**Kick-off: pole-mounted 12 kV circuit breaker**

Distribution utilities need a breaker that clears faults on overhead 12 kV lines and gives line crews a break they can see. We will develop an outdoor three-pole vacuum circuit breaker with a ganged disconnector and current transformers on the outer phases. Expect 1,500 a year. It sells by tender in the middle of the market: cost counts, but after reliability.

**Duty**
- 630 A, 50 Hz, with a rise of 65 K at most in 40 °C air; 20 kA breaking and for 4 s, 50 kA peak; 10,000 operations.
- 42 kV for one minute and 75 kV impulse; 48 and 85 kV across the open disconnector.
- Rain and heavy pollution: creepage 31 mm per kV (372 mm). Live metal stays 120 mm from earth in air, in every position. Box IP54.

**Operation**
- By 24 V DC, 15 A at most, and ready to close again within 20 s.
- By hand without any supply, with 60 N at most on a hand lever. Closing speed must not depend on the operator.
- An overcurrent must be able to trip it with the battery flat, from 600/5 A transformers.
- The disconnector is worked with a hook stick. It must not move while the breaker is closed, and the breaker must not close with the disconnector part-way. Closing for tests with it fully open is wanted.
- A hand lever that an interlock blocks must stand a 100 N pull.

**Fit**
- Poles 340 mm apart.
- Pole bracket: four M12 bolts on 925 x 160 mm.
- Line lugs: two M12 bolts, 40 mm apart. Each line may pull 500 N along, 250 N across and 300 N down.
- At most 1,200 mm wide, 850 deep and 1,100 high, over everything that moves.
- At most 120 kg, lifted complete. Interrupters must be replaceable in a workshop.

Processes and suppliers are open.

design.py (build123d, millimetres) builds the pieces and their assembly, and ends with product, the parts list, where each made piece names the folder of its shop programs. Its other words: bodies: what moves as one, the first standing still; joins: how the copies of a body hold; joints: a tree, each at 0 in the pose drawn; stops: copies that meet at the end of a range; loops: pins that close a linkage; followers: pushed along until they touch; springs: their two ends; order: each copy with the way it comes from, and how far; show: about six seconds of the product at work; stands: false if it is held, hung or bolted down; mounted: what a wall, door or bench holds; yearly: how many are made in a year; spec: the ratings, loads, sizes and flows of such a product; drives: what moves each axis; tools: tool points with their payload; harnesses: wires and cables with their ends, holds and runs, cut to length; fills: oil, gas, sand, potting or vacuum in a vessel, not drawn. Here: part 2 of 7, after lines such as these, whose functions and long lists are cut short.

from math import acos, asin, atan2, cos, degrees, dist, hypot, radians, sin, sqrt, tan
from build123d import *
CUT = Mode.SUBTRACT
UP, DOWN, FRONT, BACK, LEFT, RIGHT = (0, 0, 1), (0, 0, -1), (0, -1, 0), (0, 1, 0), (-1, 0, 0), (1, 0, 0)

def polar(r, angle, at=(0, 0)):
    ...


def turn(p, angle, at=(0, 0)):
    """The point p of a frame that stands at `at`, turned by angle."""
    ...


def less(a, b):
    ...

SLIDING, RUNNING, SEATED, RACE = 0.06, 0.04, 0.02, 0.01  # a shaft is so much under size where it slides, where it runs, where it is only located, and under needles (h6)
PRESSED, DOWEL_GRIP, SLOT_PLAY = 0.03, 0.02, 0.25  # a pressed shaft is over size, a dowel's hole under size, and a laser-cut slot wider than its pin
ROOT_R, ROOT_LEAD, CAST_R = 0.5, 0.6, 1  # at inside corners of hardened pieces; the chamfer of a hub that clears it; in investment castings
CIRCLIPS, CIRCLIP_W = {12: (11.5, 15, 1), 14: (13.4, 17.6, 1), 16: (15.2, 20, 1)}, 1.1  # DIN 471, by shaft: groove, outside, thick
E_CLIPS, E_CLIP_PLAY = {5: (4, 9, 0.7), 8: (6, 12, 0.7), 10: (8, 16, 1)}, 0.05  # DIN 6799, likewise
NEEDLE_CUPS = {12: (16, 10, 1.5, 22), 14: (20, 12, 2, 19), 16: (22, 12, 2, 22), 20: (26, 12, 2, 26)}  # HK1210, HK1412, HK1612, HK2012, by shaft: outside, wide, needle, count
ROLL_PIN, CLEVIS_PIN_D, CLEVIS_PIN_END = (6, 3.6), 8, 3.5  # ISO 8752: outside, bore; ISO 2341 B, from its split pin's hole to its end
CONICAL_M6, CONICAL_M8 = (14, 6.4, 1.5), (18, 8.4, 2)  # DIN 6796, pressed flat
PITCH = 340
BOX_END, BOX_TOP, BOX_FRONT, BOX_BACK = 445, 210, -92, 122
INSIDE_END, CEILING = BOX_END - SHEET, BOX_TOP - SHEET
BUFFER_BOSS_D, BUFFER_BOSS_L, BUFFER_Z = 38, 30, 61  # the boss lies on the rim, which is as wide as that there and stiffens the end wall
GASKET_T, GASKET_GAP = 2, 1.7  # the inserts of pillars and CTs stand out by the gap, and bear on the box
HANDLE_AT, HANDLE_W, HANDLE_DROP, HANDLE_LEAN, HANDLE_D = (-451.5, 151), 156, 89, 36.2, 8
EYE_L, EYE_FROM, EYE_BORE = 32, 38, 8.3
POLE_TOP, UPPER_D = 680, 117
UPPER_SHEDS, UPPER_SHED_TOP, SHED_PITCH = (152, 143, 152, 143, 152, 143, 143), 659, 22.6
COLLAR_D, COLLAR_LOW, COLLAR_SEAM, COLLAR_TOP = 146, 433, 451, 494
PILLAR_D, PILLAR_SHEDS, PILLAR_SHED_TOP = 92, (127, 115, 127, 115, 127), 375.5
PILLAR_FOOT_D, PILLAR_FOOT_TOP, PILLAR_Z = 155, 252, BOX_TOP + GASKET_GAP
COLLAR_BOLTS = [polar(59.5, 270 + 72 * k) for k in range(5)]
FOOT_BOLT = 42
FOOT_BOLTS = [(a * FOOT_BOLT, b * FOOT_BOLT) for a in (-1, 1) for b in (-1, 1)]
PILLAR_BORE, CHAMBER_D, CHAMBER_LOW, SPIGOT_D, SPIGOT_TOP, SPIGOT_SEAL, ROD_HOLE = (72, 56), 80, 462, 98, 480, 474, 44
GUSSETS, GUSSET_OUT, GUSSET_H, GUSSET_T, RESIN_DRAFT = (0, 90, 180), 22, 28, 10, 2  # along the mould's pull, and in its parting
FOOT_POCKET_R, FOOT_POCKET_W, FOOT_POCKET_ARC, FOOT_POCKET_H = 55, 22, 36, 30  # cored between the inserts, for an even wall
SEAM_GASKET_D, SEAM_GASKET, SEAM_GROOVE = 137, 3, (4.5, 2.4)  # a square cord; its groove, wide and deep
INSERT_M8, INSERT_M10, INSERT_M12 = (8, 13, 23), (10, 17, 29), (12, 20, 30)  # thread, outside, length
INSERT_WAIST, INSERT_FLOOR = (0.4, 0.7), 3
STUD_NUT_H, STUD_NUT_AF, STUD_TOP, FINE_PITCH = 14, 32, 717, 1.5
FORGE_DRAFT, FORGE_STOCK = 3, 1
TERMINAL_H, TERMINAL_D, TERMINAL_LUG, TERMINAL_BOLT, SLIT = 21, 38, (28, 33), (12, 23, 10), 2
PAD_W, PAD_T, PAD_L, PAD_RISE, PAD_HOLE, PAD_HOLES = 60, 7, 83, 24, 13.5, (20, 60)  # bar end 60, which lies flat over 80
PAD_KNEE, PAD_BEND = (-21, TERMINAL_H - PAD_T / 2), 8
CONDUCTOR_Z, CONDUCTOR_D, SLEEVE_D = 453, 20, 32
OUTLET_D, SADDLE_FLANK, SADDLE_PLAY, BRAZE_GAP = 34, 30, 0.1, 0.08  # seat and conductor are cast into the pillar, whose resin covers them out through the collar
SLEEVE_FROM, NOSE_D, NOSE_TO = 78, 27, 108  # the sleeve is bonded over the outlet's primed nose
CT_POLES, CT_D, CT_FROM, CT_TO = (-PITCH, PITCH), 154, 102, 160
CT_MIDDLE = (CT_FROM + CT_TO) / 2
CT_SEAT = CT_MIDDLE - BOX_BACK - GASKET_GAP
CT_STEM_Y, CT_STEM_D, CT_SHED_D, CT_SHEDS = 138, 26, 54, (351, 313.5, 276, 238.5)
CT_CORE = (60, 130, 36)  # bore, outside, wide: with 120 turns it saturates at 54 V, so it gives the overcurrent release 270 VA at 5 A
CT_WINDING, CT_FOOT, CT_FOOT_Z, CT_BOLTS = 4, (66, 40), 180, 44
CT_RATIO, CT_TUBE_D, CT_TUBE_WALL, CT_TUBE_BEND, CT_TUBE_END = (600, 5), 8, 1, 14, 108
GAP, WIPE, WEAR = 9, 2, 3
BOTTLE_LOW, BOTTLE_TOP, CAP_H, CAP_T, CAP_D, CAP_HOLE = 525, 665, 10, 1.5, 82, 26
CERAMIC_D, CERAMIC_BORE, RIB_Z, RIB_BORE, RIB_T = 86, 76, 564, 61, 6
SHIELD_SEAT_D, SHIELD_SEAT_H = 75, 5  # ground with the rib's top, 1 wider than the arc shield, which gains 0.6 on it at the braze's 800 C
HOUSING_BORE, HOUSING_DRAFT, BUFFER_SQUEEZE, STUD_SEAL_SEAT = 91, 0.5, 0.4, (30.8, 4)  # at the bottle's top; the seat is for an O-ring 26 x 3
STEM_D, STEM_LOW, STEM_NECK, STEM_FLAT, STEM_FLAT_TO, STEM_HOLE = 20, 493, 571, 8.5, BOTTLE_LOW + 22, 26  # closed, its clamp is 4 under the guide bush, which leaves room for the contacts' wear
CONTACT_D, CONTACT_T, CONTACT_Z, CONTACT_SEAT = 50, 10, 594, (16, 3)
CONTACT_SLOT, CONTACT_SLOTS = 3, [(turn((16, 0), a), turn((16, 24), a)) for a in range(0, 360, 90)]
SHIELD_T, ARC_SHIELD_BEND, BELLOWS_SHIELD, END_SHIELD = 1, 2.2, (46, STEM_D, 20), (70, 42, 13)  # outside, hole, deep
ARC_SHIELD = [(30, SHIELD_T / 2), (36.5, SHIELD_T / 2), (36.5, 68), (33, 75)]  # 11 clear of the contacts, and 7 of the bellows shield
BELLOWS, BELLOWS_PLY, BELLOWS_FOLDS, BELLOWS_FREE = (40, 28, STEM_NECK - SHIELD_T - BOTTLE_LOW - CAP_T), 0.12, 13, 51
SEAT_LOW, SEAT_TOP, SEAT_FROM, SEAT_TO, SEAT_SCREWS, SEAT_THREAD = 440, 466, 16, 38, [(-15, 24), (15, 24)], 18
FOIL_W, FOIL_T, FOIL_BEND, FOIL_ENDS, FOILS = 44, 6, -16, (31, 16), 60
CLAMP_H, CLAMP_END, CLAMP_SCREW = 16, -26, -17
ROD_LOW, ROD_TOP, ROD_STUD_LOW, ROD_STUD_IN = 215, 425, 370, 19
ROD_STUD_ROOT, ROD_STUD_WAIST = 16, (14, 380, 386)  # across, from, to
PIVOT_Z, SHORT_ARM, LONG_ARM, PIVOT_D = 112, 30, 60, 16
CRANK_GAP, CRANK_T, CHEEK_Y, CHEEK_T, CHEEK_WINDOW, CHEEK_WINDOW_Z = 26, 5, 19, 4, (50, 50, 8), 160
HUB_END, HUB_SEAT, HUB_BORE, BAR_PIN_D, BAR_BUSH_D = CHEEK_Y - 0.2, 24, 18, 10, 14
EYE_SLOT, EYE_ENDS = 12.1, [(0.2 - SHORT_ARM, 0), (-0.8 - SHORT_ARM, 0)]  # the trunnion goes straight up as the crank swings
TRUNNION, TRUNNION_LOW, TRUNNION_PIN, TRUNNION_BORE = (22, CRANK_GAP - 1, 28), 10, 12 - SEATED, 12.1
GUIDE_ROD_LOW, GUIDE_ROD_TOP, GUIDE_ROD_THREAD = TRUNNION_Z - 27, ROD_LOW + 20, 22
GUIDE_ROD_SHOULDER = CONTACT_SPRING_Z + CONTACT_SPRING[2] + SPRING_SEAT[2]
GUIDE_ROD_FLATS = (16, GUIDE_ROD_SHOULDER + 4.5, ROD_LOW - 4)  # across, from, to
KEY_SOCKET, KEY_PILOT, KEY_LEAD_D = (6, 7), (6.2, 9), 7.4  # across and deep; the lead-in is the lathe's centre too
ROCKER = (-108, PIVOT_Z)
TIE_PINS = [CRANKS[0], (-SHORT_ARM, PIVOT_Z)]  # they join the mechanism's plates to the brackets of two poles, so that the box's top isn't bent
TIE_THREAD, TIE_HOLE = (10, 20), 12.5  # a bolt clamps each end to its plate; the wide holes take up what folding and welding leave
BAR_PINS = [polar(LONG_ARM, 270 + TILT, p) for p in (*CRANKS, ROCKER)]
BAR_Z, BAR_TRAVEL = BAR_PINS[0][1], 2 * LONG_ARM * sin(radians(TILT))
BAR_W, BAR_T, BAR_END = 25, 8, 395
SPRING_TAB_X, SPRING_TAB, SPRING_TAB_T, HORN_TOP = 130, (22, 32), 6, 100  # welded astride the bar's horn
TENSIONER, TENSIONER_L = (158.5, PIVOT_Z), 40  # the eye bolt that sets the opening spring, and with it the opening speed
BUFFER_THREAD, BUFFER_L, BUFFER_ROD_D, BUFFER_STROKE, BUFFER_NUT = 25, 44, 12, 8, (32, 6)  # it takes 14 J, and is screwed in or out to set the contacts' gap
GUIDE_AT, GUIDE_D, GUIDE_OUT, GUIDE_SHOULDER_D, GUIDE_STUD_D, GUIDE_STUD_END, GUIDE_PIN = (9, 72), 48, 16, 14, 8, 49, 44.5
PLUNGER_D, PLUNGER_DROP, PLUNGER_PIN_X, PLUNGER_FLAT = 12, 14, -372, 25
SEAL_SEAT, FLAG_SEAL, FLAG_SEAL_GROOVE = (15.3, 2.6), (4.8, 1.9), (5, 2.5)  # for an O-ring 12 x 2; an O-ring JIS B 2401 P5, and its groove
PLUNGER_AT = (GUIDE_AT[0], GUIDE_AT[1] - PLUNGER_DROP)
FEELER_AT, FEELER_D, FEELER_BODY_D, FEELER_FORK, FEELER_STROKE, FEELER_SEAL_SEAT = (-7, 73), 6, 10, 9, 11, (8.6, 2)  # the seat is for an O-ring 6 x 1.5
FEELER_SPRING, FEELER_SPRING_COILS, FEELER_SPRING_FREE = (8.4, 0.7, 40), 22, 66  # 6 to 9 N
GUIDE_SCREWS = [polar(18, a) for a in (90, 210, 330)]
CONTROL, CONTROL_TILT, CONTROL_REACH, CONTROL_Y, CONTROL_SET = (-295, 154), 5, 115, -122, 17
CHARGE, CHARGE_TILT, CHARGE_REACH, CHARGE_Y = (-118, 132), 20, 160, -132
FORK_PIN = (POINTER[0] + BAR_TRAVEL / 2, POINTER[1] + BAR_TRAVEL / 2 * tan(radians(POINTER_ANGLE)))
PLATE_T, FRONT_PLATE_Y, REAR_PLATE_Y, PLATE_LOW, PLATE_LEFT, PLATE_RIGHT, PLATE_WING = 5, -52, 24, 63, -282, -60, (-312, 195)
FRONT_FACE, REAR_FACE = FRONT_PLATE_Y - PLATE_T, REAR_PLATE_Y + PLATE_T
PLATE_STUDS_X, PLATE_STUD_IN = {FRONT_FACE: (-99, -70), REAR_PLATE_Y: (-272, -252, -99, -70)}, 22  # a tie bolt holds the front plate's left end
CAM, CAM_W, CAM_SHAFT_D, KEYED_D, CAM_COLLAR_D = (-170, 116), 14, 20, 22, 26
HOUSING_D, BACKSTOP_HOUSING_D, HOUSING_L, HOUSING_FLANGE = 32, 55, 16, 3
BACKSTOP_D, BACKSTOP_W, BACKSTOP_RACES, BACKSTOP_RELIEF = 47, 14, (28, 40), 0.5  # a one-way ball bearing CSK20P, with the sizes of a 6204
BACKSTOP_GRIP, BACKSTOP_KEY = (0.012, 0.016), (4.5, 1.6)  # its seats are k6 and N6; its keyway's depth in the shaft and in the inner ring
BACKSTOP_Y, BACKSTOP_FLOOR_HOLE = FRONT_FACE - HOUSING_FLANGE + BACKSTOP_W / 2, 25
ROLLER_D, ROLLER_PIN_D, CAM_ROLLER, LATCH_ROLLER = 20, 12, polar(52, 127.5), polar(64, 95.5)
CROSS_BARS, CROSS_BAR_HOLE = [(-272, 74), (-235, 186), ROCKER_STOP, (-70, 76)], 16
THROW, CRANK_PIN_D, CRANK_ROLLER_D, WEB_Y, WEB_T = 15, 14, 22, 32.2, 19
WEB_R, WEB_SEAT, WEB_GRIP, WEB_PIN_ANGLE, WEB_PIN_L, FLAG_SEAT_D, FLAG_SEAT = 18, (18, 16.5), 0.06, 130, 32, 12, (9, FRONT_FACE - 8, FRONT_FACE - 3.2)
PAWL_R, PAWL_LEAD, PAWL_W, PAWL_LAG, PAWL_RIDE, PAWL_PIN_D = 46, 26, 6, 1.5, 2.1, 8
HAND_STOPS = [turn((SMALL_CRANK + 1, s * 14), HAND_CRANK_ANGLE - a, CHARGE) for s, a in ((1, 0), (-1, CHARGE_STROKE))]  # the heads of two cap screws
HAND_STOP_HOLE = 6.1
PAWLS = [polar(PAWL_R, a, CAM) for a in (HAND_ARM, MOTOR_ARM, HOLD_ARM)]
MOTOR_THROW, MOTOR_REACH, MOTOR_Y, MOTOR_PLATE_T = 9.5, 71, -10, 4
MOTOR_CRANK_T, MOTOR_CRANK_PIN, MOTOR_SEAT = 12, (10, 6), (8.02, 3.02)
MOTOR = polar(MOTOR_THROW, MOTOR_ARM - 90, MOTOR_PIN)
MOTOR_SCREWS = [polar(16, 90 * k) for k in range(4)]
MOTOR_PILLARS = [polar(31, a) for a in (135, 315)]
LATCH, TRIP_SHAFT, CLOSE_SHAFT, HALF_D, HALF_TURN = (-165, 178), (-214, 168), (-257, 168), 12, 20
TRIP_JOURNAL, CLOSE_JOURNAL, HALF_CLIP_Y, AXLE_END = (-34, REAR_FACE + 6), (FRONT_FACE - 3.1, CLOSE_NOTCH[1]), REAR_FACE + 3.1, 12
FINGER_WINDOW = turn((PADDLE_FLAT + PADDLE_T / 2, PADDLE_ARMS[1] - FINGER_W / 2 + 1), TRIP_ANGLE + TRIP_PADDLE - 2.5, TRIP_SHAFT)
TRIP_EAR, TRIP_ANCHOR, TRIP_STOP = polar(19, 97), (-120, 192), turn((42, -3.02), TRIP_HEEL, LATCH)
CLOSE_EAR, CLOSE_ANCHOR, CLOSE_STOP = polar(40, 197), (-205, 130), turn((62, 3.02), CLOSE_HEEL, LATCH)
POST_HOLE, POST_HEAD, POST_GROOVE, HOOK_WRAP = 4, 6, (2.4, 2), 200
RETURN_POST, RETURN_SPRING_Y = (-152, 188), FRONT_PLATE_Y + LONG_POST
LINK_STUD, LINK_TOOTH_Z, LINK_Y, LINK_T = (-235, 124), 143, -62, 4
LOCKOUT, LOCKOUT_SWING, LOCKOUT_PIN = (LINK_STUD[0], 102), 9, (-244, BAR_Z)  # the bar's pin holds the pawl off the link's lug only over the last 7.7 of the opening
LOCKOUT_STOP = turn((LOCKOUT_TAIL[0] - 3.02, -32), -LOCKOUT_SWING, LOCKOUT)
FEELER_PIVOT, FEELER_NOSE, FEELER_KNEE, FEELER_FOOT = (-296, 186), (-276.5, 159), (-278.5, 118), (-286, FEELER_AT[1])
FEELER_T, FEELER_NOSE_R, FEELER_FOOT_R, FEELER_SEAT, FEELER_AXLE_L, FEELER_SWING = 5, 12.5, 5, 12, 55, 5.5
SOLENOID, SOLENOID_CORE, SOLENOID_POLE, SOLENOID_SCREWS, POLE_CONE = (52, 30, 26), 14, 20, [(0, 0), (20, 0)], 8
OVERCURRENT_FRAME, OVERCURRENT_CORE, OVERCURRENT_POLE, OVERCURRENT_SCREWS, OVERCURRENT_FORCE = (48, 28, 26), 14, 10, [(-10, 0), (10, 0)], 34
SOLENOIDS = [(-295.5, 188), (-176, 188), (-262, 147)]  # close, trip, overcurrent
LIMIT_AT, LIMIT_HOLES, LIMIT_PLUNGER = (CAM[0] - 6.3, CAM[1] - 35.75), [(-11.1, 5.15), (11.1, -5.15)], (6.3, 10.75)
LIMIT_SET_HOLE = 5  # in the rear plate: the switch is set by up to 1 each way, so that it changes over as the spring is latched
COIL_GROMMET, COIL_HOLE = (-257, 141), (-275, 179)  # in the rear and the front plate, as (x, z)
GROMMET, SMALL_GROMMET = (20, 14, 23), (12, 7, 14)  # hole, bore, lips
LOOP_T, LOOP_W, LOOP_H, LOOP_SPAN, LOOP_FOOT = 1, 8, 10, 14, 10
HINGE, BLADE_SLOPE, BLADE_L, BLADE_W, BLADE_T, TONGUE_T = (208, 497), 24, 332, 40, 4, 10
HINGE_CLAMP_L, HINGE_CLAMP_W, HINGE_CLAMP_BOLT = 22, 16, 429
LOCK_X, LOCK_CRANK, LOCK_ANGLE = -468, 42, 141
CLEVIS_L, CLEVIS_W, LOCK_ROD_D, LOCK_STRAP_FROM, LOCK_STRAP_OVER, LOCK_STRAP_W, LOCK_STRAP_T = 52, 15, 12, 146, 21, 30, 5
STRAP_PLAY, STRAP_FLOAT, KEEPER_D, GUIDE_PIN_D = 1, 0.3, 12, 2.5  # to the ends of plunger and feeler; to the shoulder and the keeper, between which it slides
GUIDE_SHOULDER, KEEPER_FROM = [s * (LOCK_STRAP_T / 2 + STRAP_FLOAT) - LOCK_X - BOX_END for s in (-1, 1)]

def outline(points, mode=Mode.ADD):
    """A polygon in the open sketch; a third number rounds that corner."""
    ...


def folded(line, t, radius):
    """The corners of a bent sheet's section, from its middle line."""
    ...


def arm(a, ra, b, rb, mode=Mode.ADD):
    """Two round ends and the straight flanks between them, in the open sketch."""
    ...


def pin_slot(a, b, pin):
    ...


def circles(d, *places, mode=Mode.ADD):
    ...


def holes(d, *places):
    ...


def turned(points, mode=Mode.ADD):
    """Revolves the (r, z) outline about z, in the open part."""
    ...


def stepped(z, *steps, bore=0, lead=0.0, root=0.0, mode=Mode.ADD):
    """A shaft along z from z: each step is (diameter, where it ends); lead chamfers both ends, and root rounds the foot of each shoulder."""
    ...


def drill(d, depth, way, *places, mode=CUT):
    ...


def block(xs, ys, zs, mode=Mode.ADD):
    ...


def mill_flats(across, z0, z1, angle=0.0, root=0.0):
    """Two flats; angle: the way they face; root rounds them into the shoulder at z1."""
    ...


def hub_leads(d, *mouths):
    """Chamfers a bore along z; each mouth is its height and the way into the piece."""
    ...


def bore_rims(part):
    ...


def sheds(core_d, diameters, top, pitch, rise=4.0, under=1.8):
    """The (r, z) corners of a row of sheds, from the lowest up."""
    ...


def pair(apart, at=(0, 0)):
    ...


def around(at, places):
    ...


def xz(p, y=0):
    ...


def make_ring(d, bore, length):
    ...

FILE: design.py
def make_tie_loop():
    """Spot-welded inside the box; a cable tie holds the loom on it"""
    x, low, high = LOOP_SPAN / 2, LOOP_T / 2, LOOP_H - LOOP_T / 2
    with BuildPart() as loop:
        with BuildSketch(Plane.XZ):
            outline(folded([(-x - LOOP_FOOT, low), (-x, low), (-x, high), (x, high), (x, low), (x + LOOP_FOOT, low)], LOOP_T, LOOP_T))
        extrude(amount=LOOP_W / 2, both=True)
    return loop.part


def make_handle_eye():
    with BuildPart() as eye:
        stepped(0, (14, EYE_L), bore=EYE_BORE)
        block((-BOX_END - HANDLE_AT[0], 8), (-8, 8), (0, EYE_L), CUT)
    return eye.part


# ---------------------------------------------------------------- pole
def make_insert(thread, d, length):
    """A blind threaded insert; its waist and its knurl key it in the resin."""
    with BuildPart() as insert:
        stepped(0, (d, INSERT_WAIST[0] * length), (d - 2, INSERT_WAIST[1] * length), (d, length))
        drill(thread, length - INSERT_FLOOR, UP, (0, 0, 0))
    return insert.part


def insert_rooms(size, way, places):
    _, d, length = size
    start, end = [share * length for share in INSERT_WAIST]
    drill(d, start, way, *places)
    drill(d - 2, length, way, *places)
    drill(d, length - end, way, *[Vector(p) + Vector(way) * end for p in places])


def make_collar_insert():
    return make_insert(*INSERT_M8)


def make_foot_insert():
    return make_insert(*INSERT_M10)


def make_rod_insert():
    return make_insert(*INSERT_M12)


def make_foot_gasket():
    with BuildPart() as gasket:
        with BuildSketch():
            Circle(PILLAR_FOOT_D / 2 - 2)
            holes(PILLAR_BORE[0] + 2)
            holes(INSERT_M10[1] + 1, *FOOT_BOLTS)
        extrude(amount=GASKET_T)
    return gasket.part


def saddle(grow, mode=Mode.ADD):
    """The collar's seam rises over the side outlet, on flanks that lean so that the bolts squeeze the gasket there too."""
    r, low = OUTLET_D / 2 + grow, COLLAR_SEAM - SEAM_GASKET - 1
    apex = CONDUCTOR_Z + r / sin(radians(SADDLE_FLANK))
    half = (apex - low) * tan(radians(SADDLE_FLANK))
    with BuildPart() as hump:
        with BuildSketch(Plane.XZ):
            outline([(-half, low), (half, low), (0, apex, r)])
        extrude(amount=-COLLAR_D)
        stepped(low, (COLLAR_D, apex), bore=CHAMBER_D + 4, mode=Mode.INTERSECT)
    add(hump.part, mode=mode)


def seam_band(wide, low, high):
    """A ring that follows the collar's seam, between two distances from it."""
    with BuildPart() as band:
        for grow, mode in ((high, Mode.ADD), (low, CUT)):
            stepped(COLLAR_LOW, (COLLAR_D + 2, COLLAR_SEAM + grow), mode=mode)
            saddle(grow, mode)
        stepped(COLLAR_LOW, (SEAM_GASKET_D + wide, COLLAR_TOP), bore=SEAM_GASKET_D - wide, mode=Mode.INTERSECT)
    return band.part


def make_collar_gasket():
    """Keeps the rain out of the seam and off the bolts; drawn unsqueezed."""
    over = (SEAM_GASKET - SEAM_GROOVE[1]) / 2
    return seam_band(SEAM_GASKET, over - SEAM_GASKET, over)


def make_pillar():
    r, foot, collar, spigot = PILLAR_D / 2, PILLAR_FOOT_D / 2, COLLAR_D / 2, SPIGOT_D / 2
    with BuildPart() as pillar:
        turned([(PILLAR_BORE[0] / 2, PILLAR_Z), (foot, PILLAR_Z, 1.5), (foot, PILLAR_FOOT_TOP, 7), (r, PILLAR_FOOT_TOP + 5, 4),
                *sheds(PILLAR_D, PILLAR_SHEDS, PILLAR_SHED_TOP, SHED_PITCH),
                (r, COLLAR_LOW, 2), (collar, COLLAR_LOW, 2), (collar, COLLAR_SEAM, 0.9), (spigot, COLLAR_SEAM),
                (spigot, SPIGOT_SEAL - 2), (spigot - 2.2, SPIGOT_SEAL - 2), (spigot - 2.2, SPIGOT_SEAL + 2), (spigot, SPIGOT_SEAL + 2),
                (spigot, SPIGOT_TOP, 1.5), (CHAMBER_D / 2, SPIGOT_TOP), (CHAMBER_D / 2, CHAMBER_LOW), (PILLAR_BORE[1] / 2, CHAMBER_LOW)])
        with BuildPart():
            with BuildSketch(Plane.XY.offset(COLLAR_LOW)):
                with PolarLocations(r + GUSSET_OUT / 2, len(GUSSETS), GUSSETS[0], GUSSETS[-1], endpoint=True):
                    Trapezoid(GUSSET_T, GUSSET_OUT + 6, 90 - RESIN_DRAFT, rotation=-90)
            extrude(amount=-GUSSET_H)
            turned([(r - 2, COLLAR_LOW - GUSSET_H), (r + GUSSET_OUT, COLLAR_LOW), (r - 2, COLLAR_LOW)], Mode.INTERSECT)
        saddle(0)
        drill(OUTLET_D, SLEEVE_FROM - spigot, BACK, (0, spigot, CONDUCTOR_Z), mode=Mode.ADD)
        drill(NOSE_D, NOSE_TO - SLEEVE_FROM, BACK, (0, SLEEVE_FROM, CONDUCTOR_Z), mode=Mode.ADD)
        add(seam_band(SEAM_GROOVE[0], -SEAM_GROOVE[1], 1), mode=CUT)
        with BuildSketch(Plane.XY.offset(PILLAR_Z)):
            with BuildLine(mode=Mode.PRIVATE):
                middle = CenterArc((0, 0), FOOT_POCKET_R, -FOOT_POCKET_ARC / 2, FOOT_POCKET_ARC)
            with PolarLocations(0, len(FOOT_BOLTS)):
                SlotArc(middle, FOOT_POCKET_W)
        extrude(amount=FOOT_POCKET_H, taper=RESIN_DRAFT, mode=CUT)
        fillet(pillar.edges().filter_by_position(Axis.Z, PILLAR_Z + FOOT_POCKET_H - 0.1, PILLAR_Z + FOOT_POCKET_H + 0.1), 4)
        drill(9, COLLAR_SEAM - COLLAR_LOW, UP, *[(*p, COLLAR_LOW) for p in COLLAR_BOLTS])
        block((-FOIL_W / 2, FOIL_W / 2), (0, SEAT_TO), (SEAT_LOW, SEAT_TOP), CUT)
        drill(CONDUCTOR_D, NOSE_TO, BACK, (0, 0, CONDUCTOR_Z))
        insert_rooms(INSERT_M10, UP, [(*p, BOX_TOP) for p in FOOT_BOLTS])
    return pillar.part


def housing_bore(z):
    return (HOUSING_BORE / 2 + (BOTTLE_TOP - z) * tan(radians(HOUSING_DRAFT)), z)


def make_upper_housing():
    """It goes on last, over the greased buffer layer; the stud nut draws the bottle up against its top."""
    r, collar, socket, top = UPPER_D / 2 - 3, COLLAR_D / 2, SPIGOT_D / 2 + 0.2, POLE_TOP - 3
    notch = CONDUCTOR_Z + OUTLET_D / 2
    with BuildPart() as housing:
        turned([(socket, notch + 2.5), (socket + 0.8, notch + 0.5), (socket + 1.2, COLLAR_SEAM),  # the collar's seal passes the notch unsqueezed
                (collar, COLLAR_SEAM, 0.9), (collar, COLLAR_TOP, 5), (r, COLLAR_TOP), (r, top, 5), (20, top), (20, POLE_TOP),
                (CAP_HOLE / 2 + 0.15, POLE_TOP), (CAP_HOLE / 2 + 0.25, BOTTLE_TOP), housing_bore(BOTTLE_TOP), housing_bore(SPIGOT_TOP + 2), (socket, SPIGOT_TOP + 2)])
        drill(*STUD_SEAL_SEAT, UP, (0, 0, BOTTLE_TOP))
        saddle(SADDLE_PLAY, CUT)
        insert_rooms(INSERT_M8, UP, [(*p, COLLAR_SEAM) for p in COLLAR_BOLTS])
    return housing.part


def make_shed_jacket():
    r, top = UPPER_D / 2, POLE_TOP - 3
    with BuildPart() as jacket:
        turned([(r - 3, COLLAR_TOP), (r + 8, COLLAR_TOP), (r + 8, COLLAR_TOP + 1), (r, COLLAR_TOP + 3, 3), *sheds(UPPER_D, UPPER_SHEDS, UPPER_SHED_TOP, SHED_PITCH),
                (r, POLE_TOP, 8), (20, POLE_TOP), (20, top), (r - 3, top, 5)])
    return jacket.part


def make_stud_nut():
    return make_nut(STEM_D, STUD_NUT_AF, STUD_NUT_H)  # M20 x 1.5


def make_terminal_forging():
    """The dies part along its top."""
    w, lug, lean = PAD_W / 2, TERMINAL_LUG[0] / 2, PAD_T * tan(radians(FORGE_DRAFT))
    with BuildPart() as forging:
        with BuildLine(Plane.YZ) as middle:
            FilletPolyline((0, PAD_KNEE[1]), PAD_KNEE, polar(PAD_L, 180 - PAD_RISE, PAD_KNEE), radius=PAD_BEND)
        with BuildSketch(Plane.XZ):
            outline([(-w, TERMINAL_H), (lean - w, TERMINAL_H - PAD_T, 1.5), (w - lean, TERMINAL_H - PAD_T, 1.5), (w, TERMINAL_H)])
        sweep(path=middle.wire())
        with BuildSketch():
            outline([(-15, 2), (-80, -120), (80, -120), (15, 2)])
        extrude(amount=80, taper=-FORGE_DRAFT, mode=Mode.INTERSECT)
        with BuildSketch(Plane.XY.offset(TERMINAL_H).reverse()):
            Circle(TERMINAL_D / 2)
        extrude(amount=TERMINAL_H + FORGE_STOCK, taper=FORGE_DRAFT)
        with BuildSketch(Plane((0, 0, TERMINAL_H), LEFT, DOWN)):
            outline([(-lug, 0), (lug, 0), (lug, TERMINAL_LUG[1], 3), (-lug, TERMINAL_LUG[1], 3)])
        extrude(amount=TERMINAL_H + FORGE_STOCK, taper=FORGE_DRAFT)
    return forging.part


def make_top_terminal():
    bolt = (0, *TERMINAL_BOLT[1:])
    with BuildPart() as terminal:
        add(make_terminal_forging())
        split(bisect_by=Plane.XY)
        drill(STEM_D, TERMINAL_H, UP, (0, 0, 0))
        block((-SLIT / 2, SLIT / 2), (0, TERMINAL_LUG[1]), (0, TERMINAL_H), CUT)
        drill(9, TERMINAL_D, RIGHT, bolt)
        drill(8, TERMINAL_D, LEFT, bolt)
        drill(CONICAL_M8[0] + 0.5, TERMINAL_D, RIGHT, TERMINAL_BOLT)
        drill(PAD_HOLE, PAD_T + 2, (0, *polar(1, 90 - PAD_RISE)), *[(0, *turn((PAD_L - back, PAD_T / 2 + 0.5), 180 - PAD_RISE, PAD_KNEE)) for back in PAD_HOLES])
    return terminal.part


def make_envelope(stock=0):
    """Its ends and the rib's top are ground and metallised for the braze. stock: what it has more there as fired."""
    r, bore, low, top = CERAMIC_D / 2, CERAMIC_BORE / 2, BOTTLE_LOW + CAP_H - stock, BOTTLE_TOP - CAP_H + stock
    seat, rib = SHIELD_SEAT_D / 2 - stock, RIB_BORE / 2
    with BuildPart() as envelope:
        turned([(bore, low), (r, low), (r, top), (bore, top), (bore, RIB_Z + SHIELD_SEAT_H), (seat, RIB_Z + SHIELD_SEAT_H), (seat, RIB_Z + stock, ROOT_R - stock),
                (rib, RIB_Z + stock), (rib, RIB_Z - RIB_T, 1), (bore, RIB_Z - RIB_T, 2)])
    return envelope.part


def make_end_cap():
    r = (CAP_D - CAP_T) / 2
    with BuildPart() as cap:
        turned(folded([(CAP_HOLE / 2, CAP_T / 2), (r, CAP_T / 2), (r, CAP_H)], CAP_T, 2 * CAP_T))
    return cap.part


def make_arc_shield():
    """Its flange is brazed flat on the envelope's rib; both rims are rounded, so that they don't raise the field."""
    with BuildPart() as shield:
        turned([p if len(p) > 2 else (*p, 0.35 * SHIELD_T) for p in folded(ARC_SHIELD, SHIELD_T, ARC_SHIELD_BEND)])
    return shield.part


def make_bellows():
    return make_ring(*BELLOWS)


def shield_cup(d, hole, deep):
    r, z = (d - SHIELD_T) / 2, -SHIELD_T / 2
    with BuildPart() as shield:
        turned(folded([(hole / 2, z), (r, z), (r, -deep)], SHIELD_T, 2.5))
    return shield.part


def make_bellows_shield():
    return shield_cup(*BELLOWS_SHIELD)


def make_end_shield():
    """Keeps the field off the seam between cap and ceramic."""
    return shield_cup(*END_SHIELD)


def make_fixed_contact():
    """The arcing face lies on z = 0; its four slots lie over those of the moving contact, and so drive the arc round."""
    r = CONTACT_D / 2
    with BuildPart() as contact:
        turned([(0, 0), (r, 0, 2.5), (r, CONTACT_T, 2.5), (0, CONTACT_T)])
        drill(CONTACT_SEAT[0], 1, UP, (0, 0, 0))
        drill(*CONTACT_SEAT, DOWN, (0, 0, CONTACT_T))
        with BuildSketch():
            for inner, outer in CONTACT_SLOTS:
                arm(inner, CONTACT_SLOT / 2, outer, CONTACT_SLOT / 2)
        extrude(amount=CONTACT_T, mode=CUT)
    return contact.part


def make_moving_contact():
    with BuildPart() as contact:
        add(make_fixed_contact())
        mirror(about=Plane.XZ, mode=Mode.REPLACE)
    return contact.part


def make_fixed_stem():
    back, (seat, deep) = CONTACT_Z + GAP + CONTACT_T, CONTACT_SEAT
    with BuildPart() as stem:
        stepped(back - deep + 0.1, (seat - BRAZE_GAP, back), (28, BOTTLE_TOP - CAP_H), (34, BOTTLE_TOP - CAP_T), (CAP_HOLE, POLE_TOP - 3), (STEM_D, STUD_TOP), lead=1)
    return stem.part


def make_moving_stem():
    back, (seat, deep) = CONTACT_Z - CONTACT_T, CONTACT_SEAT
    with BuildPart() as stem:
        stepped(STEM_LOW, (STEM_D, STEM_NECK), (28, back), (seat - BRAZE_GAP, back + deep - 0.1), lead=0.5)
        block((-10, 10), (-STEM_FLAT, -11), (STEM_LOW, STEM_FLAT_TO), CUT)  # keeps the bellows from being twisted
        drill(12, STEM_HOLE, UP, (0, 0, STEM_LOW))
    return stem.part


def make_guide_bush():
    root = CAP_HOLE / 2 - 0.15
    with BuildPart() as bush:
        turned([(0, -3), (22, -3), (22, 0), (root + 2.5, 0), (root + 2, -0.8, 0.8), (root, -0.8, 0.8), (root - 0.3, 18), (0, 18)])
        with BuildSketch(Plane.XY.offset(-3)) as bore:
            Circle(STEM_D / 2 + 0.28)
            with Locations((0, -STEM_FLAT - 5.28)):
                Rectangle(30, 10, mode=CUT)
            fillet(bore.vertices(), 1)
        extrude(amount=21, taper=0.5, mode=CUT)
    return bush.part


def make_buffer_layer():
    cap, r = CAP_D / 2, CERAMIC_D / 2
    with BuildPart() as layer:
        turned([(cap, BOTTLE_LOW), *around((BUFFER_SQUEEZE / 2, 0), map(housing_bore, (BOTTLE_LOW, BOTTLE_TOP))), (cap, BOTTLE_TOP),
                (cap, BOTTLE_TOP - CAP_H), (r, BOTTLE_TOP - CAP_H), (r, BOTTLE_LOW + CAP_H), (cap, BOTTLE_LOW + CAP_H)])
    return layer.part


def make_stem_clamp():
    """It carries the current from the stem into the link, which is brazed under its closed half."""
    w, screw = FOIL_W / 2, (0, CLAMP_SCREW, CLAMP_H / 2)
    with BuildPart() as clamp:
        with BuildSketch():
            outline([(-w, CLAMP_END, 2), (w, CLAMP_END, 2), (w, FOIL_ENDS[1], 2), (-w, FOIL_ENDS[1], 2)])
            holes(STEM_D)
        extrude(amount=CLAMP_H)
        block((-SLIT / 2, SLIT / 2), (0, CLAMP_END), (0, CLAMP_H), CUT)
        drill(9, w, RIGHT, screw)
        drill(8, w, LEFT, screw)
    return clamp.part


def make_flexible_link():
    """Copper foils, welded solid at both ends. The upper end is brazed under the stem clamp; the lower leg is screwed to the seat at its tip and lifts with the stroke."""
    high = STEM_LOW - SEAT_TOP
    with BuildPart() as link:
        with BuildSketch(Plane.YZ):
            arm((FOIL_BEND, high / 2), high / 2, (FOIL_W, high / 2), high / 2)
            arm((FOIL_BEND, high / 2), high / 2 - FOIL_T, (FOIL_W, high / 2), high / 2 - FOIL_T, CUT)
            with Locations(*zip(FOIL_ENDS, (0, high))):
                Rectangle(2 * FOIL_W, high, align=(Align.MIN, Align.CENTER), mode=CUT)
        extrude(amount=FOIL_W / 2, both=True)
        with BuildSketch():
            arm((0, 0), 7, (0, -3), 7)
            circles(7, *SEAT_SCREWS)
        extrude(amount=FOIL_T, mode=CUT)
        drill(13, FOIL_T, DOWN, (0, 0, high))
    return link.part


def make_terminal_seat():
    """Brazed on the side conductor's end."""
    with BuildPart() as seat:
        block((-FOIL_W / 2, FOIL_W / 2), (SEAT_FROM, SEAT_TO), (SEAT_LOW, SEAT_TOP))
        drill(CONDUCTOR_D, SEAT_TO, BACK, (0, 0, CONDUCTOR_Z))
        drill(6, SEAT_THREAD, DOWN, *[(*p, SEAT_TOP) for p in SEAT_SCREWS])
    return seat.part


def make_side_conductor():
    with BuildPart() as conductor:
        stepped(SEAT_FROM, (CONDUCTOR_D - BRAZE_GAP, SEAT_TO), (CONDUCTOR_D, HINGE[0] + HINGE_CLAMP_L / 2 + 2), lead=1)
    return conductor.part


def make_conductor_sleeve():
    with BuildPart() as sleeve:
        stepped(SLEEVE_FROM, (SLEEVE_D, HINGE[0] - HINGE_CLAMP_L / 2), bore=CONDUCTOR_D)
        chamfer(sleeve.faces().sort_by(Axis.Z)[-1].outer_wire().edges(), 1)
        drill(NOSE_D, NOSE_TO - SLEEVE_FROM, UP, (0, 0, SLEEVE_FROM))
    return sleeve.part


def rod_stud_root(mode):
    """Its waist and its knurl key it in the resin."""
    r, (d, low, high) = ROD_STUD_ROOT / 2, ROD_STUD_WAIST
    turned([(0, ROD_STUD_LOW), (r, ROD_STUD_LOW, 4), (r, low), (d / 2, low), (d / 2, high), (r, high), (r, ROD_TOP), (0, ROD_TOP)], mode)


def make_rod_stud():
    with BuildPart() as stud:
        rod_stud_root(Mode.ADD)
        turned([(0, ROD_TOP), (ROD_STUD_ROOT / 2, ROD_TOP), (6, ROD_TOP + 4), (6, STEM_LOW + ROD_STUD_IN - 1), (5, STEM_LOW + ROD_STUD_IN), (0, STEM_LOW + ROD_STUD_IN)])
    return stud.part


def make_insulating_rod():
    with BuildPart() as rod:
        turned([(0, ROD_LOW), (15, ROD_LOW, 2), *sheds(30, [42] * 7, ROD_TOP - 38, 22, 2.5, 3.5), (15, ROD_TOP, 2), (0, ROD_TOP)])
        rod_stud_root(CUT)
        insert_rooms(INSERT_M12, UP, [(0, 0, ROD_LOW)])
    return rod.part


def make_guide_rod():
    """A hexagon key in its lower end holds it while the wipe nut is turned, so that no torque reaches the bellows."""
    with BuildPart() as rod:
        stepped(GUIDE_ROD_LOW, (12, GUIDE_ROD_SHOULDER), (18, ROD_LOW), (9.4, ROD_LOW + 3), (12, GUIDE_ROD_TOP), lead=1)
        mill_flats(*GUIDE_ROD_FLATS)
        drill(*KEY_PILOT, UP, (0, 0, GUIDE_ROD_LOW))
        turned([(0, GUIDE_ROD_LOW), (KEY_LEAD_D / 2, GUIDE_ROD_LOW), (0, GUIDE_ROD_LOW + KEY_LEAD_D * cos(radians(30)))], CUT)
        with BuildSketch(Plane.XY.offset(GUIDE_ROD_LOW)):
            RegularPolygon(KEY_SOCKET[0] / sqrt(3), 6)
        extrude(amount=KEY_SOCKET[1], mode=CUT)
    return rod.part


def make_trunnion():
    with BuildPart() as trunnion:
        with BuildSketch(Plane.XY.offset(-TRUNNION_LOW)):
            Rectangle(*TRUNNION[:2])
        extrude(amount=TRUNNION[2])
        drill(TRUNNION_PIN, CRANK_GAP + 2 * CRANK_T, BACK, (0, -CRANK_GAP / 2 - CRANK_T, 0), mode=Mode.ADD)
        rims = trunnion.edges().filter_by(GeomType.CIRCLE).sort_by(Axis.Y)
        fillet(rims[1:-1], ROOT_R)
        chamfer([face.edge() for face in trunnion.faces().filter_by(Axis.Y) if len(face.edges()) == 1], 0.4)
        drill(TRUNNION_BORE, TRUNNION[2], UP, (0, 0, -TRUNNION_LOW))
    return trunnion.part


# ---------------------------------------------------------------- current transformer
def ct_ring(grow, mode=Mode.ADD):
    bore, d, wide = CT_CORE
    turned([(r, z) for r, z in around(((bore + d) / 4, 0), [(a * ((d - bore) / 4 + grow), b * (wide / 2 + grow)) for a, b in ((-1, -1), (1, -1), (1, 1), (-1, 1))])], mode)


def make_ct_core():
    with BuildPart() as core:
        ct_ring(0)
    return core.part


def make_ct_winding():
    with BuildPart() as winding:
        ct_ring(CT_WINDING)
        ct_ring(0, CUT)
        drill(4, CT_WINDING + 2, FRONT, (0, 1 - CT_CORE[1] / 2, CT_MIDDLE - CT_STEM_Y))  # the leads come out here
    return winding.part


def make_ct_lead_tube(bore=CT_TUBE_D - 2 * CT_TUBE_WALL):
    """Cast into the stem; it screens the secondary leads on their way into the box."""
    start = (0, -CT_CORE[1] / 2 - CT_WINDING, CT_MIDDLE - CT_STEM_Y)
    foot = CT_FOOT_Z - CONDUCTOR_Z
    with BuildPart() as tube:
        with BuildLine() as path:
            FilletPolyline(start, (0, foot, start[2]), (0, foot, CT_MIDDLE - CT_TUBE_END), radius=CT_TUBE_BEND)
        with BuildSketch(Plane(start, z_dir=FRONT)):
            Circle(CT_TUBE_D / 2)
            if bore:
                holes(bore)
        sweep(path=path.wire())
    return tube.part


def make_ct_body():
    """The ring lies about z, its front toward +z; the stem that carries the leads runs down -y to the foot."""
    half, r, bore = (CT_TO - CT_FROM) / 2, CT_D / 2, SLEEVE_D / 2 + 1
    axis, stem, foot = CT_MIDDLE - CT_STEM_Y, CT_STEM_D / 2, CT_FOOT_Z - CONDUCTOR_Z
    with BuildPart() as body:
        turned([(bore, -half), (r, -half, 7), (r, half, 7), (42, half), (40, half + 4, 2), (bore, half + 4)])
        with BuildSketch(Plane.XY.offset(axis)):
            outline([(0, foot), (stem, foot), *sheds(CT_STEM_D, [CT_SHED_D] * len(CT_SHEDS), CT_SHEDS[0] - CONDUCTOR_Z, CT_SHEDS[0] - CT_SHEDS[1], 2.5),
                     (stem, -r - 14), (stem + 4, -r + 6), (0, -r + 6)])
        revolve(axis=Axis((0, 0, axis), BACK))
        with BuildSketch(Plane.XY.offset(CT_SEAT)):
            with Locations((0, foot)):
                RectangleRounded(*CT_FOOT, 8)
        extrude(amount=-CT_STEM_D - 3)
        ct_ring(CT_WINDING, CUT)
        add(make_ct_lead_tube(0), mode=CUT)
        drill(CT_TUBE_D, CT_WINDING + 2, FRONT, (0, -CT_CORE[1] / 2, axis))
        insert_rooms(INSERT_M8, DOWN, [(*p, CT_SEAT + GASKET_GAP) for p in pair(CT_BOLTS, (0, foot))])
    return body.part


def make_ct_gasket():
    with BuildPart() as gasket:
        with BuildSketch():
            RectangleRounded(*CT_FOOT, 8)
            holes(16)
            holes(INSERT_M8[1] + 1, *pair(CT_BOLTS))
        extrude(amount=GASKET_T)
    return gasket.part


# ---------------------------------------------------------------- linkage
def make_crank_bracket():
    """Hangs from the pillar's bolts; two of them face each other under each pole. The contact spring is seen through its window."""
    y, z = CHEEK_Y + CHEEK_T / 2, CEILING - CHEEK_T / 2
    with BuildPart() as bracket:
        with BuildSketch(Plane.YZ):
            outline(folded([(y, PIVOT_Z - 18), (y, z), (FOOT_BOLT + 14, z)], CHEEK_T, CHEEK_T))
        extrude(amount=FOOT_BOLT + 13, both=True)
        fillet(bracket.edges().filter_by(Axis.Y).group_by(Axis.Z)[0], 18)
        with BuildSketch(Plane.XZ.offset(-CHEEK_Y)):
            with Locations((0, CHEEK_WINDOW_Z)):
                RectangleRounded(*CHEEK_WINDOW)
        extrude(amount=-CHEEK_T, mode=CUT)
        drill(PIVOT_D, CHEEK_T, BACK, *[xz(p, CHEEK_Y) for p in pair(2 * SHORT_ARM, (0, PIVOT_Z))])
        drill(CLEVIS_PIN_D, CHEEK_T, BACK, *[xz(p, CHEEK_Y) for p in pair(2 * (FEELER_PIVOT[0] + PITCH), (0, FEELER_PIVOT[1]))])
        drill(11, CHEEK_T, DOWN, *[(*p, CEILING) for p in pair(2 * FOOT_BOLT, (0, FOOT_BOLT))])
    return bracket.part


def make_crank_plate():
    with BuildPart() as plate:
        with BuildSketch():
            arm((0, 0), 18, (0, -LONG_ARM), 12)
            arm((0, 0), 15, EYE_ENDS[1], 13)
            arm(EYE_ENDS[0], EYE_SLOT / 2, EYE_ENDS[1], EYE_SLOT / 2, CUT)
            holes(HUB_SEAT)
            holes(BAR_PIN_D, (0, -LONG_ARM))
        extrude(amount=CRANK_T)
    return plate.part


def make_rocker_plate():
    with BuildPart() as plate:
        with BuildSketch():
            for end, r in (((0, -LONG_ARM), 12), (CAM_ROLLER, 11), (LATCH_ROLLER, 11)):
                arm((0, 0), 18, end, r)
            arm(CAM_ROLLER, 11, LATCH_ROLLER, 11)
            holes(HUB_SEAT)
            holes(BAR_PIN_D, (0, -LONG_ARM))
            holes(ROLLER_PIN_D - DOWEL_GRIP, CAM_ROLLER, LATCH_ROLLER)
        extrude(amount=CRANK_T)
    return plate.part


def make_crank_hub():
    y = CRANK_GAP / 2
    with BuildPart() as hub:
        stepped(-HUB_END, (HUB_SEAT + 0.05, -y), (26, y), (HUB_SEAT + 0.05, HUB_END), bore=HUB_BORE, lead=0.4)
    return hub.part


def circlip_seats(d, *starts):
    """The steps of a running shaft, up to the last of its grooves."""
    return [step for z in starts for step in ((d - RUNNING, z), (CIRCLIPS[d][0], z + CIRCLIP_W))]


def clip_pin(d, grip, groove, slot):
    with BuildPart() as pin:
        stepped(-grip / 2 - slot - 2, (d, -grip / 2 - slot), (groove, -grip / 2), (d, grip / 2), (groove, grip / 2 + slot), (d, grip / 2 + slot + 2), lead=0.5)
    return pin.part


def make_pivot_pin():
    return clip_pin(PIVOT_D - RUNNING, 2 * (CHEEK_Y + CHEEK_T), CIRCLIPS[PIVOT_D][0], CIRCLIP_W)


def make_tie_pin():
    """A bell crank's pivot that is bolted between the mechanism's plates."""
    with BuildPart() as pin:
        stepped(FRONT_PLATE_Y, (PIVOT_D - RUNNING, REAR_PLATE_Y), lead=0.5)
        drill(*TIE_THREAD, UP, (0, 0, FRONT_PLATE_Y))
        drill(*TIE_THREAD, DOWN, (0, 0, REAR_PLATE_Y))
    return pin.part


def make_bar_pin():
    groove, _, thick = E_CLIPS[BAR_PIN_D]
    return clip_pin(BAR_PIN_D - RUNNING, CRANK_GAP + 2 * CRANK_T, groove, thick + E_CLIP_PLAY)


def make_bar_bush():
    return make_ring(BAR_BUSH_D + PRESSED, BAR_PIN_D, CRANK_GAP - 0.4)

def make_roller():
    return make_ring(ROLLER_D, NEEDLE_CUPS[ROLLER_PIN_D][0], CRANK_GAP - 0.4)


def make_drive_bar():
    low, top, head, x = BAR_Z - BAR_W / 2, BAR_Z + BAR_W / 2, BUFFER_Z + BUFFER_THREAD / 2, PLUNGER_PIN_X
    with BuildPart() as bar:
        with BuildSketch():
            outline([(x - 12, low, 4), (BAR_END, low, 2), (BAR_END, head, 2), (BAR_END - 10, head, 6), (BAR_END - 30, top, 6), (FORK_PIN[0] + 11, top, 6),
                     (FORK_PIN[0] + 11, FORK_PIN[1] + 5, 6), (SPRING_TAB_X + 14, HORN_TOP, 4), (SPRING_TAB_X - 6, HORN_TOP, 2), (SPRING_TAB_X - 6, top, 6), (x - 12, top, 4)])
            pin_slot((x, PLUNGER_AT[1] - 1), (x, top + 5), 6)
            holes(BAR_BUSH_D, *BAR_PINS)
            holes(8 - DOWEL_GRIP, FORK_PIN, LOCKOUT_PIN)
        extrude(amount=BAR_T)
    return bar.part


def make_spring_tab():
    (w, h), seat = SPRING_TAB, HORN_TOP - TENSIONER[1]
    with BuildPart() as tab:
        with BuildSketch():
            outline([(-w / 2, w / 2 - h, 2), (w / 2, w / 2 - h, 2), (w / 2, w / 2, 8), (-w / 2, w / 2, 8)])
            with Locations((0, seat - h / 2)):
                Rectangle(BAR_T + 0.2, h, mode=CUT)
            holes(9)
        extrude(amount=SPRING_TAB_T)
    return tab.part


def make_plunger():
    """Along z, at its place along the box; it comes out into the strap's notch as the breaker closes."""
    end = PLUNGER_PIN_X + 10
    with BuildPart() as plunger:
        stepped(LOCK_X + LOCK_STRAP_T / 2 + STRAP_PLAY, (PLUNGER_D - SLIDING, end), lead=0.8)
        block((BAR_T / 2 + 0.2 - PLUNGER_AT[0], -10), (-10, 10), (end - PLUNGER_FLAT, end), CUT)
        drill(6 - DOWEL_GRIP, 20, RIGHT, (-10, 0, PLUNGER_PIN_X))
    return plunger.part


def make_plunger_guide():
    """Its stud guides the interlock strap, and its shoulder keeps that off the ends of plunger and feeler."""
    feeler = (GUIDE_AT[0] - FEELER_AT[0], FEELER_AT[1] - GUIDE_AT[1], 0)
    with BuildPart() as guide:
        stepped(0, (GUIDE_D, GUIDE_OUT), (GUIDE_SHOULDER_D, GUIDE_SHOULDER), (GUIDE_STUD_D, GUIDE_STUD_END), lead=0.8)
        drill(GUIDE_PIN_D, GUIDE_STUD_D + 2, BACK, (0, -GUIDE_STUD_D / 2 - 1, GUIDE_PIN))
        drill(PLUNGER_D, GUIDE_OUT, UP, (0, -PLUNGER_DROP, 0))
        drill(*SEAL_SEAT, UP, (0, -PLUNGER_DROP, 0))
        drill(FEELER_D, GUIDE_OUT, UP, feeler)
        drill(*FEELER_SEAL_SEAT, UP, feeler)
        drill(3.4, GUIDE_OUT, UP, *[(*p, 0) for p in GUIDE_SCREWS])
        drill(6.5, 4, DOWN, *[(*p, GUIDE_OUT) for p in GUIDE_SCREWS])
    return guide.part


def make_feeler():
    """Along z, like the plunger. The close half-shaft can turn far enough to free its latch only if the feeler finds its window in the strap."""
    foot, slot = FEELER_FOOT[0] - FEELER_FOOT_R, FEELER_T / 2 + 0.5
    with BuildPart() as feeler:
        stepped(LOCK_X + LOCK_STRAP_T / 2 + STRAP_PLAY, (FEELER_D - SLIDING, FEELER_SPRING[2] - INSIDE_END), (FEELER_BODY_D, foot + FEELER_FORK), lead=0.5)
        block((-slot, slot), (-FEELER_BODY_D, FEELER_BODY_D), (foot, foot + FEELER_FORK), CUT)
    return feeler.part


def make_feeler_lever():
    """The pin of the close half-shaft presses on its nose; its foot stands in the feeler's fork."""
    nose, knee, foot = [less(p, FEELER_PIVOT) for p in (FEELER_NOSE, FEELER_KNEE, FEELER_FOOT)]
    with BuildPart() as lever:
        with BuildSketch():
            arm((0, 0), 11, nose, FEELER_NOSE_R)
            arm(nose, FEELER_NOSE_R, knee, 7)
            arm(knee, 7, foot, FEELER_FOOT_R)
            holes(FEELER_SEAT)
        extrude(amount=FEELER_T)
    return lever.part


def make_feeler_hub():
    shoulder = FEELER_AT[0] + FEELER_T / 2
    with BuildPart() as hub:
        stepped(-HUB_END, (FEELER_SEAT - 0.2, shoulder - FEELER_T - 1), (FEELER_SEAT + PRESSED, shoulder), (15, HUB_END), bore=CLEVIS_PIN_D + 0.1, lead=0.4)
    return hub.part


# ---------------------------------------------------------------- spring mechanism
def mechanism_plate(y, housing, wing=None):
    """A plate from y to the rear, with a flange under the box's top, an ear for each tie pin, and the holes that both plates share."""
    middle, z = y + PLATE_T / 2, CEILING - PLATE_T / 2
    with BuildSketch(Plane.YZ.offset(PLATE_LEFT)) as section:
        outline(folded([(middle, PLATE_LOW), (middle, z), (y + PLATE_STUD_IN + 13, z)], PLATE_T, PLATE_T))
    extrude(section.sketch, PLATE_RIGHT - PLATE_LEFT)
    with BuildSketch(Plane.XZ.offset(-y)) as ears:
        for root, pin in zip((PLATE_LEFT, PLATE_RIGHT), TIE_PINS):
            arm((root, PIVOT_Z), 18, pin, 14)
        if wing:
            outline(wing)
    extrude(ears.sketch, -PLATE_T)
    drill(10, PLATE_T, DOWN, *[(x, y + PLATE_STUD_IN, CEILING) for x in PLATE_STUDS_X[y]])
    for d, places in ((housing, [CAM]), (TIE_HOLE, TIE_PINS), (AXLE_END, [ROCKER, LATCH]), (18, [TRIP_SHAFT, CLOSE_SHAFT]), (6.6, CROSS_BARS)):
        drill(d, PLATE_T, BACK, *[xz(p, y) for p in places])


def make_front_plate():
    x, top = PLATE_WING
    coil_screws = [turn(p, angle, at) for at, angle in zip(SOLENOIDS, (0, 180)) for p in SOLENOID_SCREWS] + around(SOLENOIDS[2], OVERCURRENT_SCREWS)
    with BuildPart() as plate:
        mechanism_plate(FRONT_FACE, BACKSTOP_HOUSING_D, [(PLATE_LEFT, PLATE_LOW), (PLATE_LEFT, top), (x, top, 4), (x, PLATE_LOW, 4)])
        for d, places in ((21, [FINGER_WINDOW]), (18, [CHARGE]), (12, [CONTROL]), (PAWL_PIN_D, [PAWLS[2], LINK_STUD, LOCKOUT]), (7, [COIL_HOLE]),
                          (HAND_STOP_HOLE, HAND_STOPS), (6 - DOWEL_GRIP, [LOCKOUT_STOP]), (POST_HOLE, [RETURN_POST]), (3.4, coil_screws)):
            drill(d, PLATE_T, BACK, *[xz(p, FRONT_FACE) for p in places])
    return plate.part


def make_rear_plate():
    with BuildPart() as plate:
        mechanism_plate(REAR_PLATE_Y, HOUSING_D)
        for d, places in ((43, [MOTOR]), (SMALL_GROMMET[0], [COIL_GROMMET]), (6.6, around(MOTOR, MOTOR_PILLARS)), (6 - DOWEL_GRIP, [TRIP_STOP, CLOSE_STOP]),
                          (POST_HOLE, [TRIP_ANCHOR, CLOSE_ANCHOR]), (LIMIT_SET_HOLE, around(LIMIT_AT, LIMIT_HOLES))):
            drill(d, PLATE_T, BACK, *[xz(p, REAR_PLATE_Y) for p in places])
    return plate.part


def flanged_housing(d, grip, bore):
    """Pressed into its plate up to the flange."""
    stepped(HOUSING_FLANGE - HOUSING_L, (d - 0.5, -PLATE_T - 0.5), (d + grip, 0), (d + 2 * HOUSING_FLANGE, HOUSING_FLANGE), bore=bore, lead=0.5)


def make_bearing_housing():
    with BuildPart() as housing:
        flanged_housing(HOUSING_D, 0.05, NEEDLE_CUPS[CAM_SHAFT_D][0])
        chamfer(bore_rims(housing), 0.5)
    return housing.part


def make_backstop_housing():
    """Its one-way bearing holds the cam shaft where a closing has thrown it, so that it can't fall back and strike the holding pawl.
    Its floor keeps the pawl arms against the ratchet wheel."""
    seat = BACKSTOP_D - BACKSTOP_GRIP[1]
    with BuildPart() as housing:
        flanged_housing(BACKSTOP_HOUSING_D, PRESSED, BACKSTOP_FLOOR_HOLE)
        drill(seat, BACKSTOP_W, DOWN, (0, 0, HOUSING_FLANGE))
        drill(BACKSTOP_RACES[1], BACKSTOP_W + BACKSTOP_RELIEF, DOWN, (0, 0, HOUSING_FLANGE))
        hub_leads(seat, (HOUSING_FLANGE, -1))
    return housing.part


def make_cross_bar(length=REAR_PLATE_Y - FRONT_PLATE_Y):
    with BuildPart() as bar:
        stepped(0, (12, length), lead=0.4)
        drill(6, CROSS_BAR_HOLE, UP, (0, 0, 0))
        drill(6, CROSS_BAR_HOLE, DOWN, (0, 0, length))
    return bar.part


def make_motor_pillar():
    return make_cross_bar(REAR_PLATE_Y - MOTOR_Y)


def make_motor_plate():
    with BuildPart() as plate:
        with BuildSketch():
            for ear in MOTOR_PILLARS:
                arm((0, 0), 22.5, ear, 8)
            holes(25.2)
            holes(4.3, *MOTOR_SCREWS)
            holes(6.6, *MOTOR_PILLARS)
        extrude(amount=MOTOR_PLATE_T)
    return plate.part


def make_motor_crank():
    with BuildPart() as crank:
        with BuildSketch():
            arm((0, 0), 10, (MOTOR_THROW, 0), 7)
            holes(MOTOR_SEAT[0])
            with Locations((MOTOR_SEAT[1] + 1, 0)):
                Rectangle(2, 6)  # the motor shaft's flat
        extrude(amount=MOTOR_CRANK_T)
        drill(*MOTOR_CRANK_PIN, UP, (MOTOR_THROW, 0, MOTOR_CRANK_T), mode=Mode.ADD)
        fillet(crank.faces().filter_by(Axis.Z).sort_by(Axis.Z)[1].inner_wires().sort_by(Axis.X)[-1].edges(), ROOT_R)
        drill(5, 20, RIGHT, (0, 0, MOTOR_CRANK_T / 2))
    return crank.part


def cross_pin_hole(angle):
    drill(6, 3 * WEB_R, (*polar(-1, angle), 0), (*polar(WEB_R + 1, angle), WEB_Y + WEB_SEAT[1] / 2))
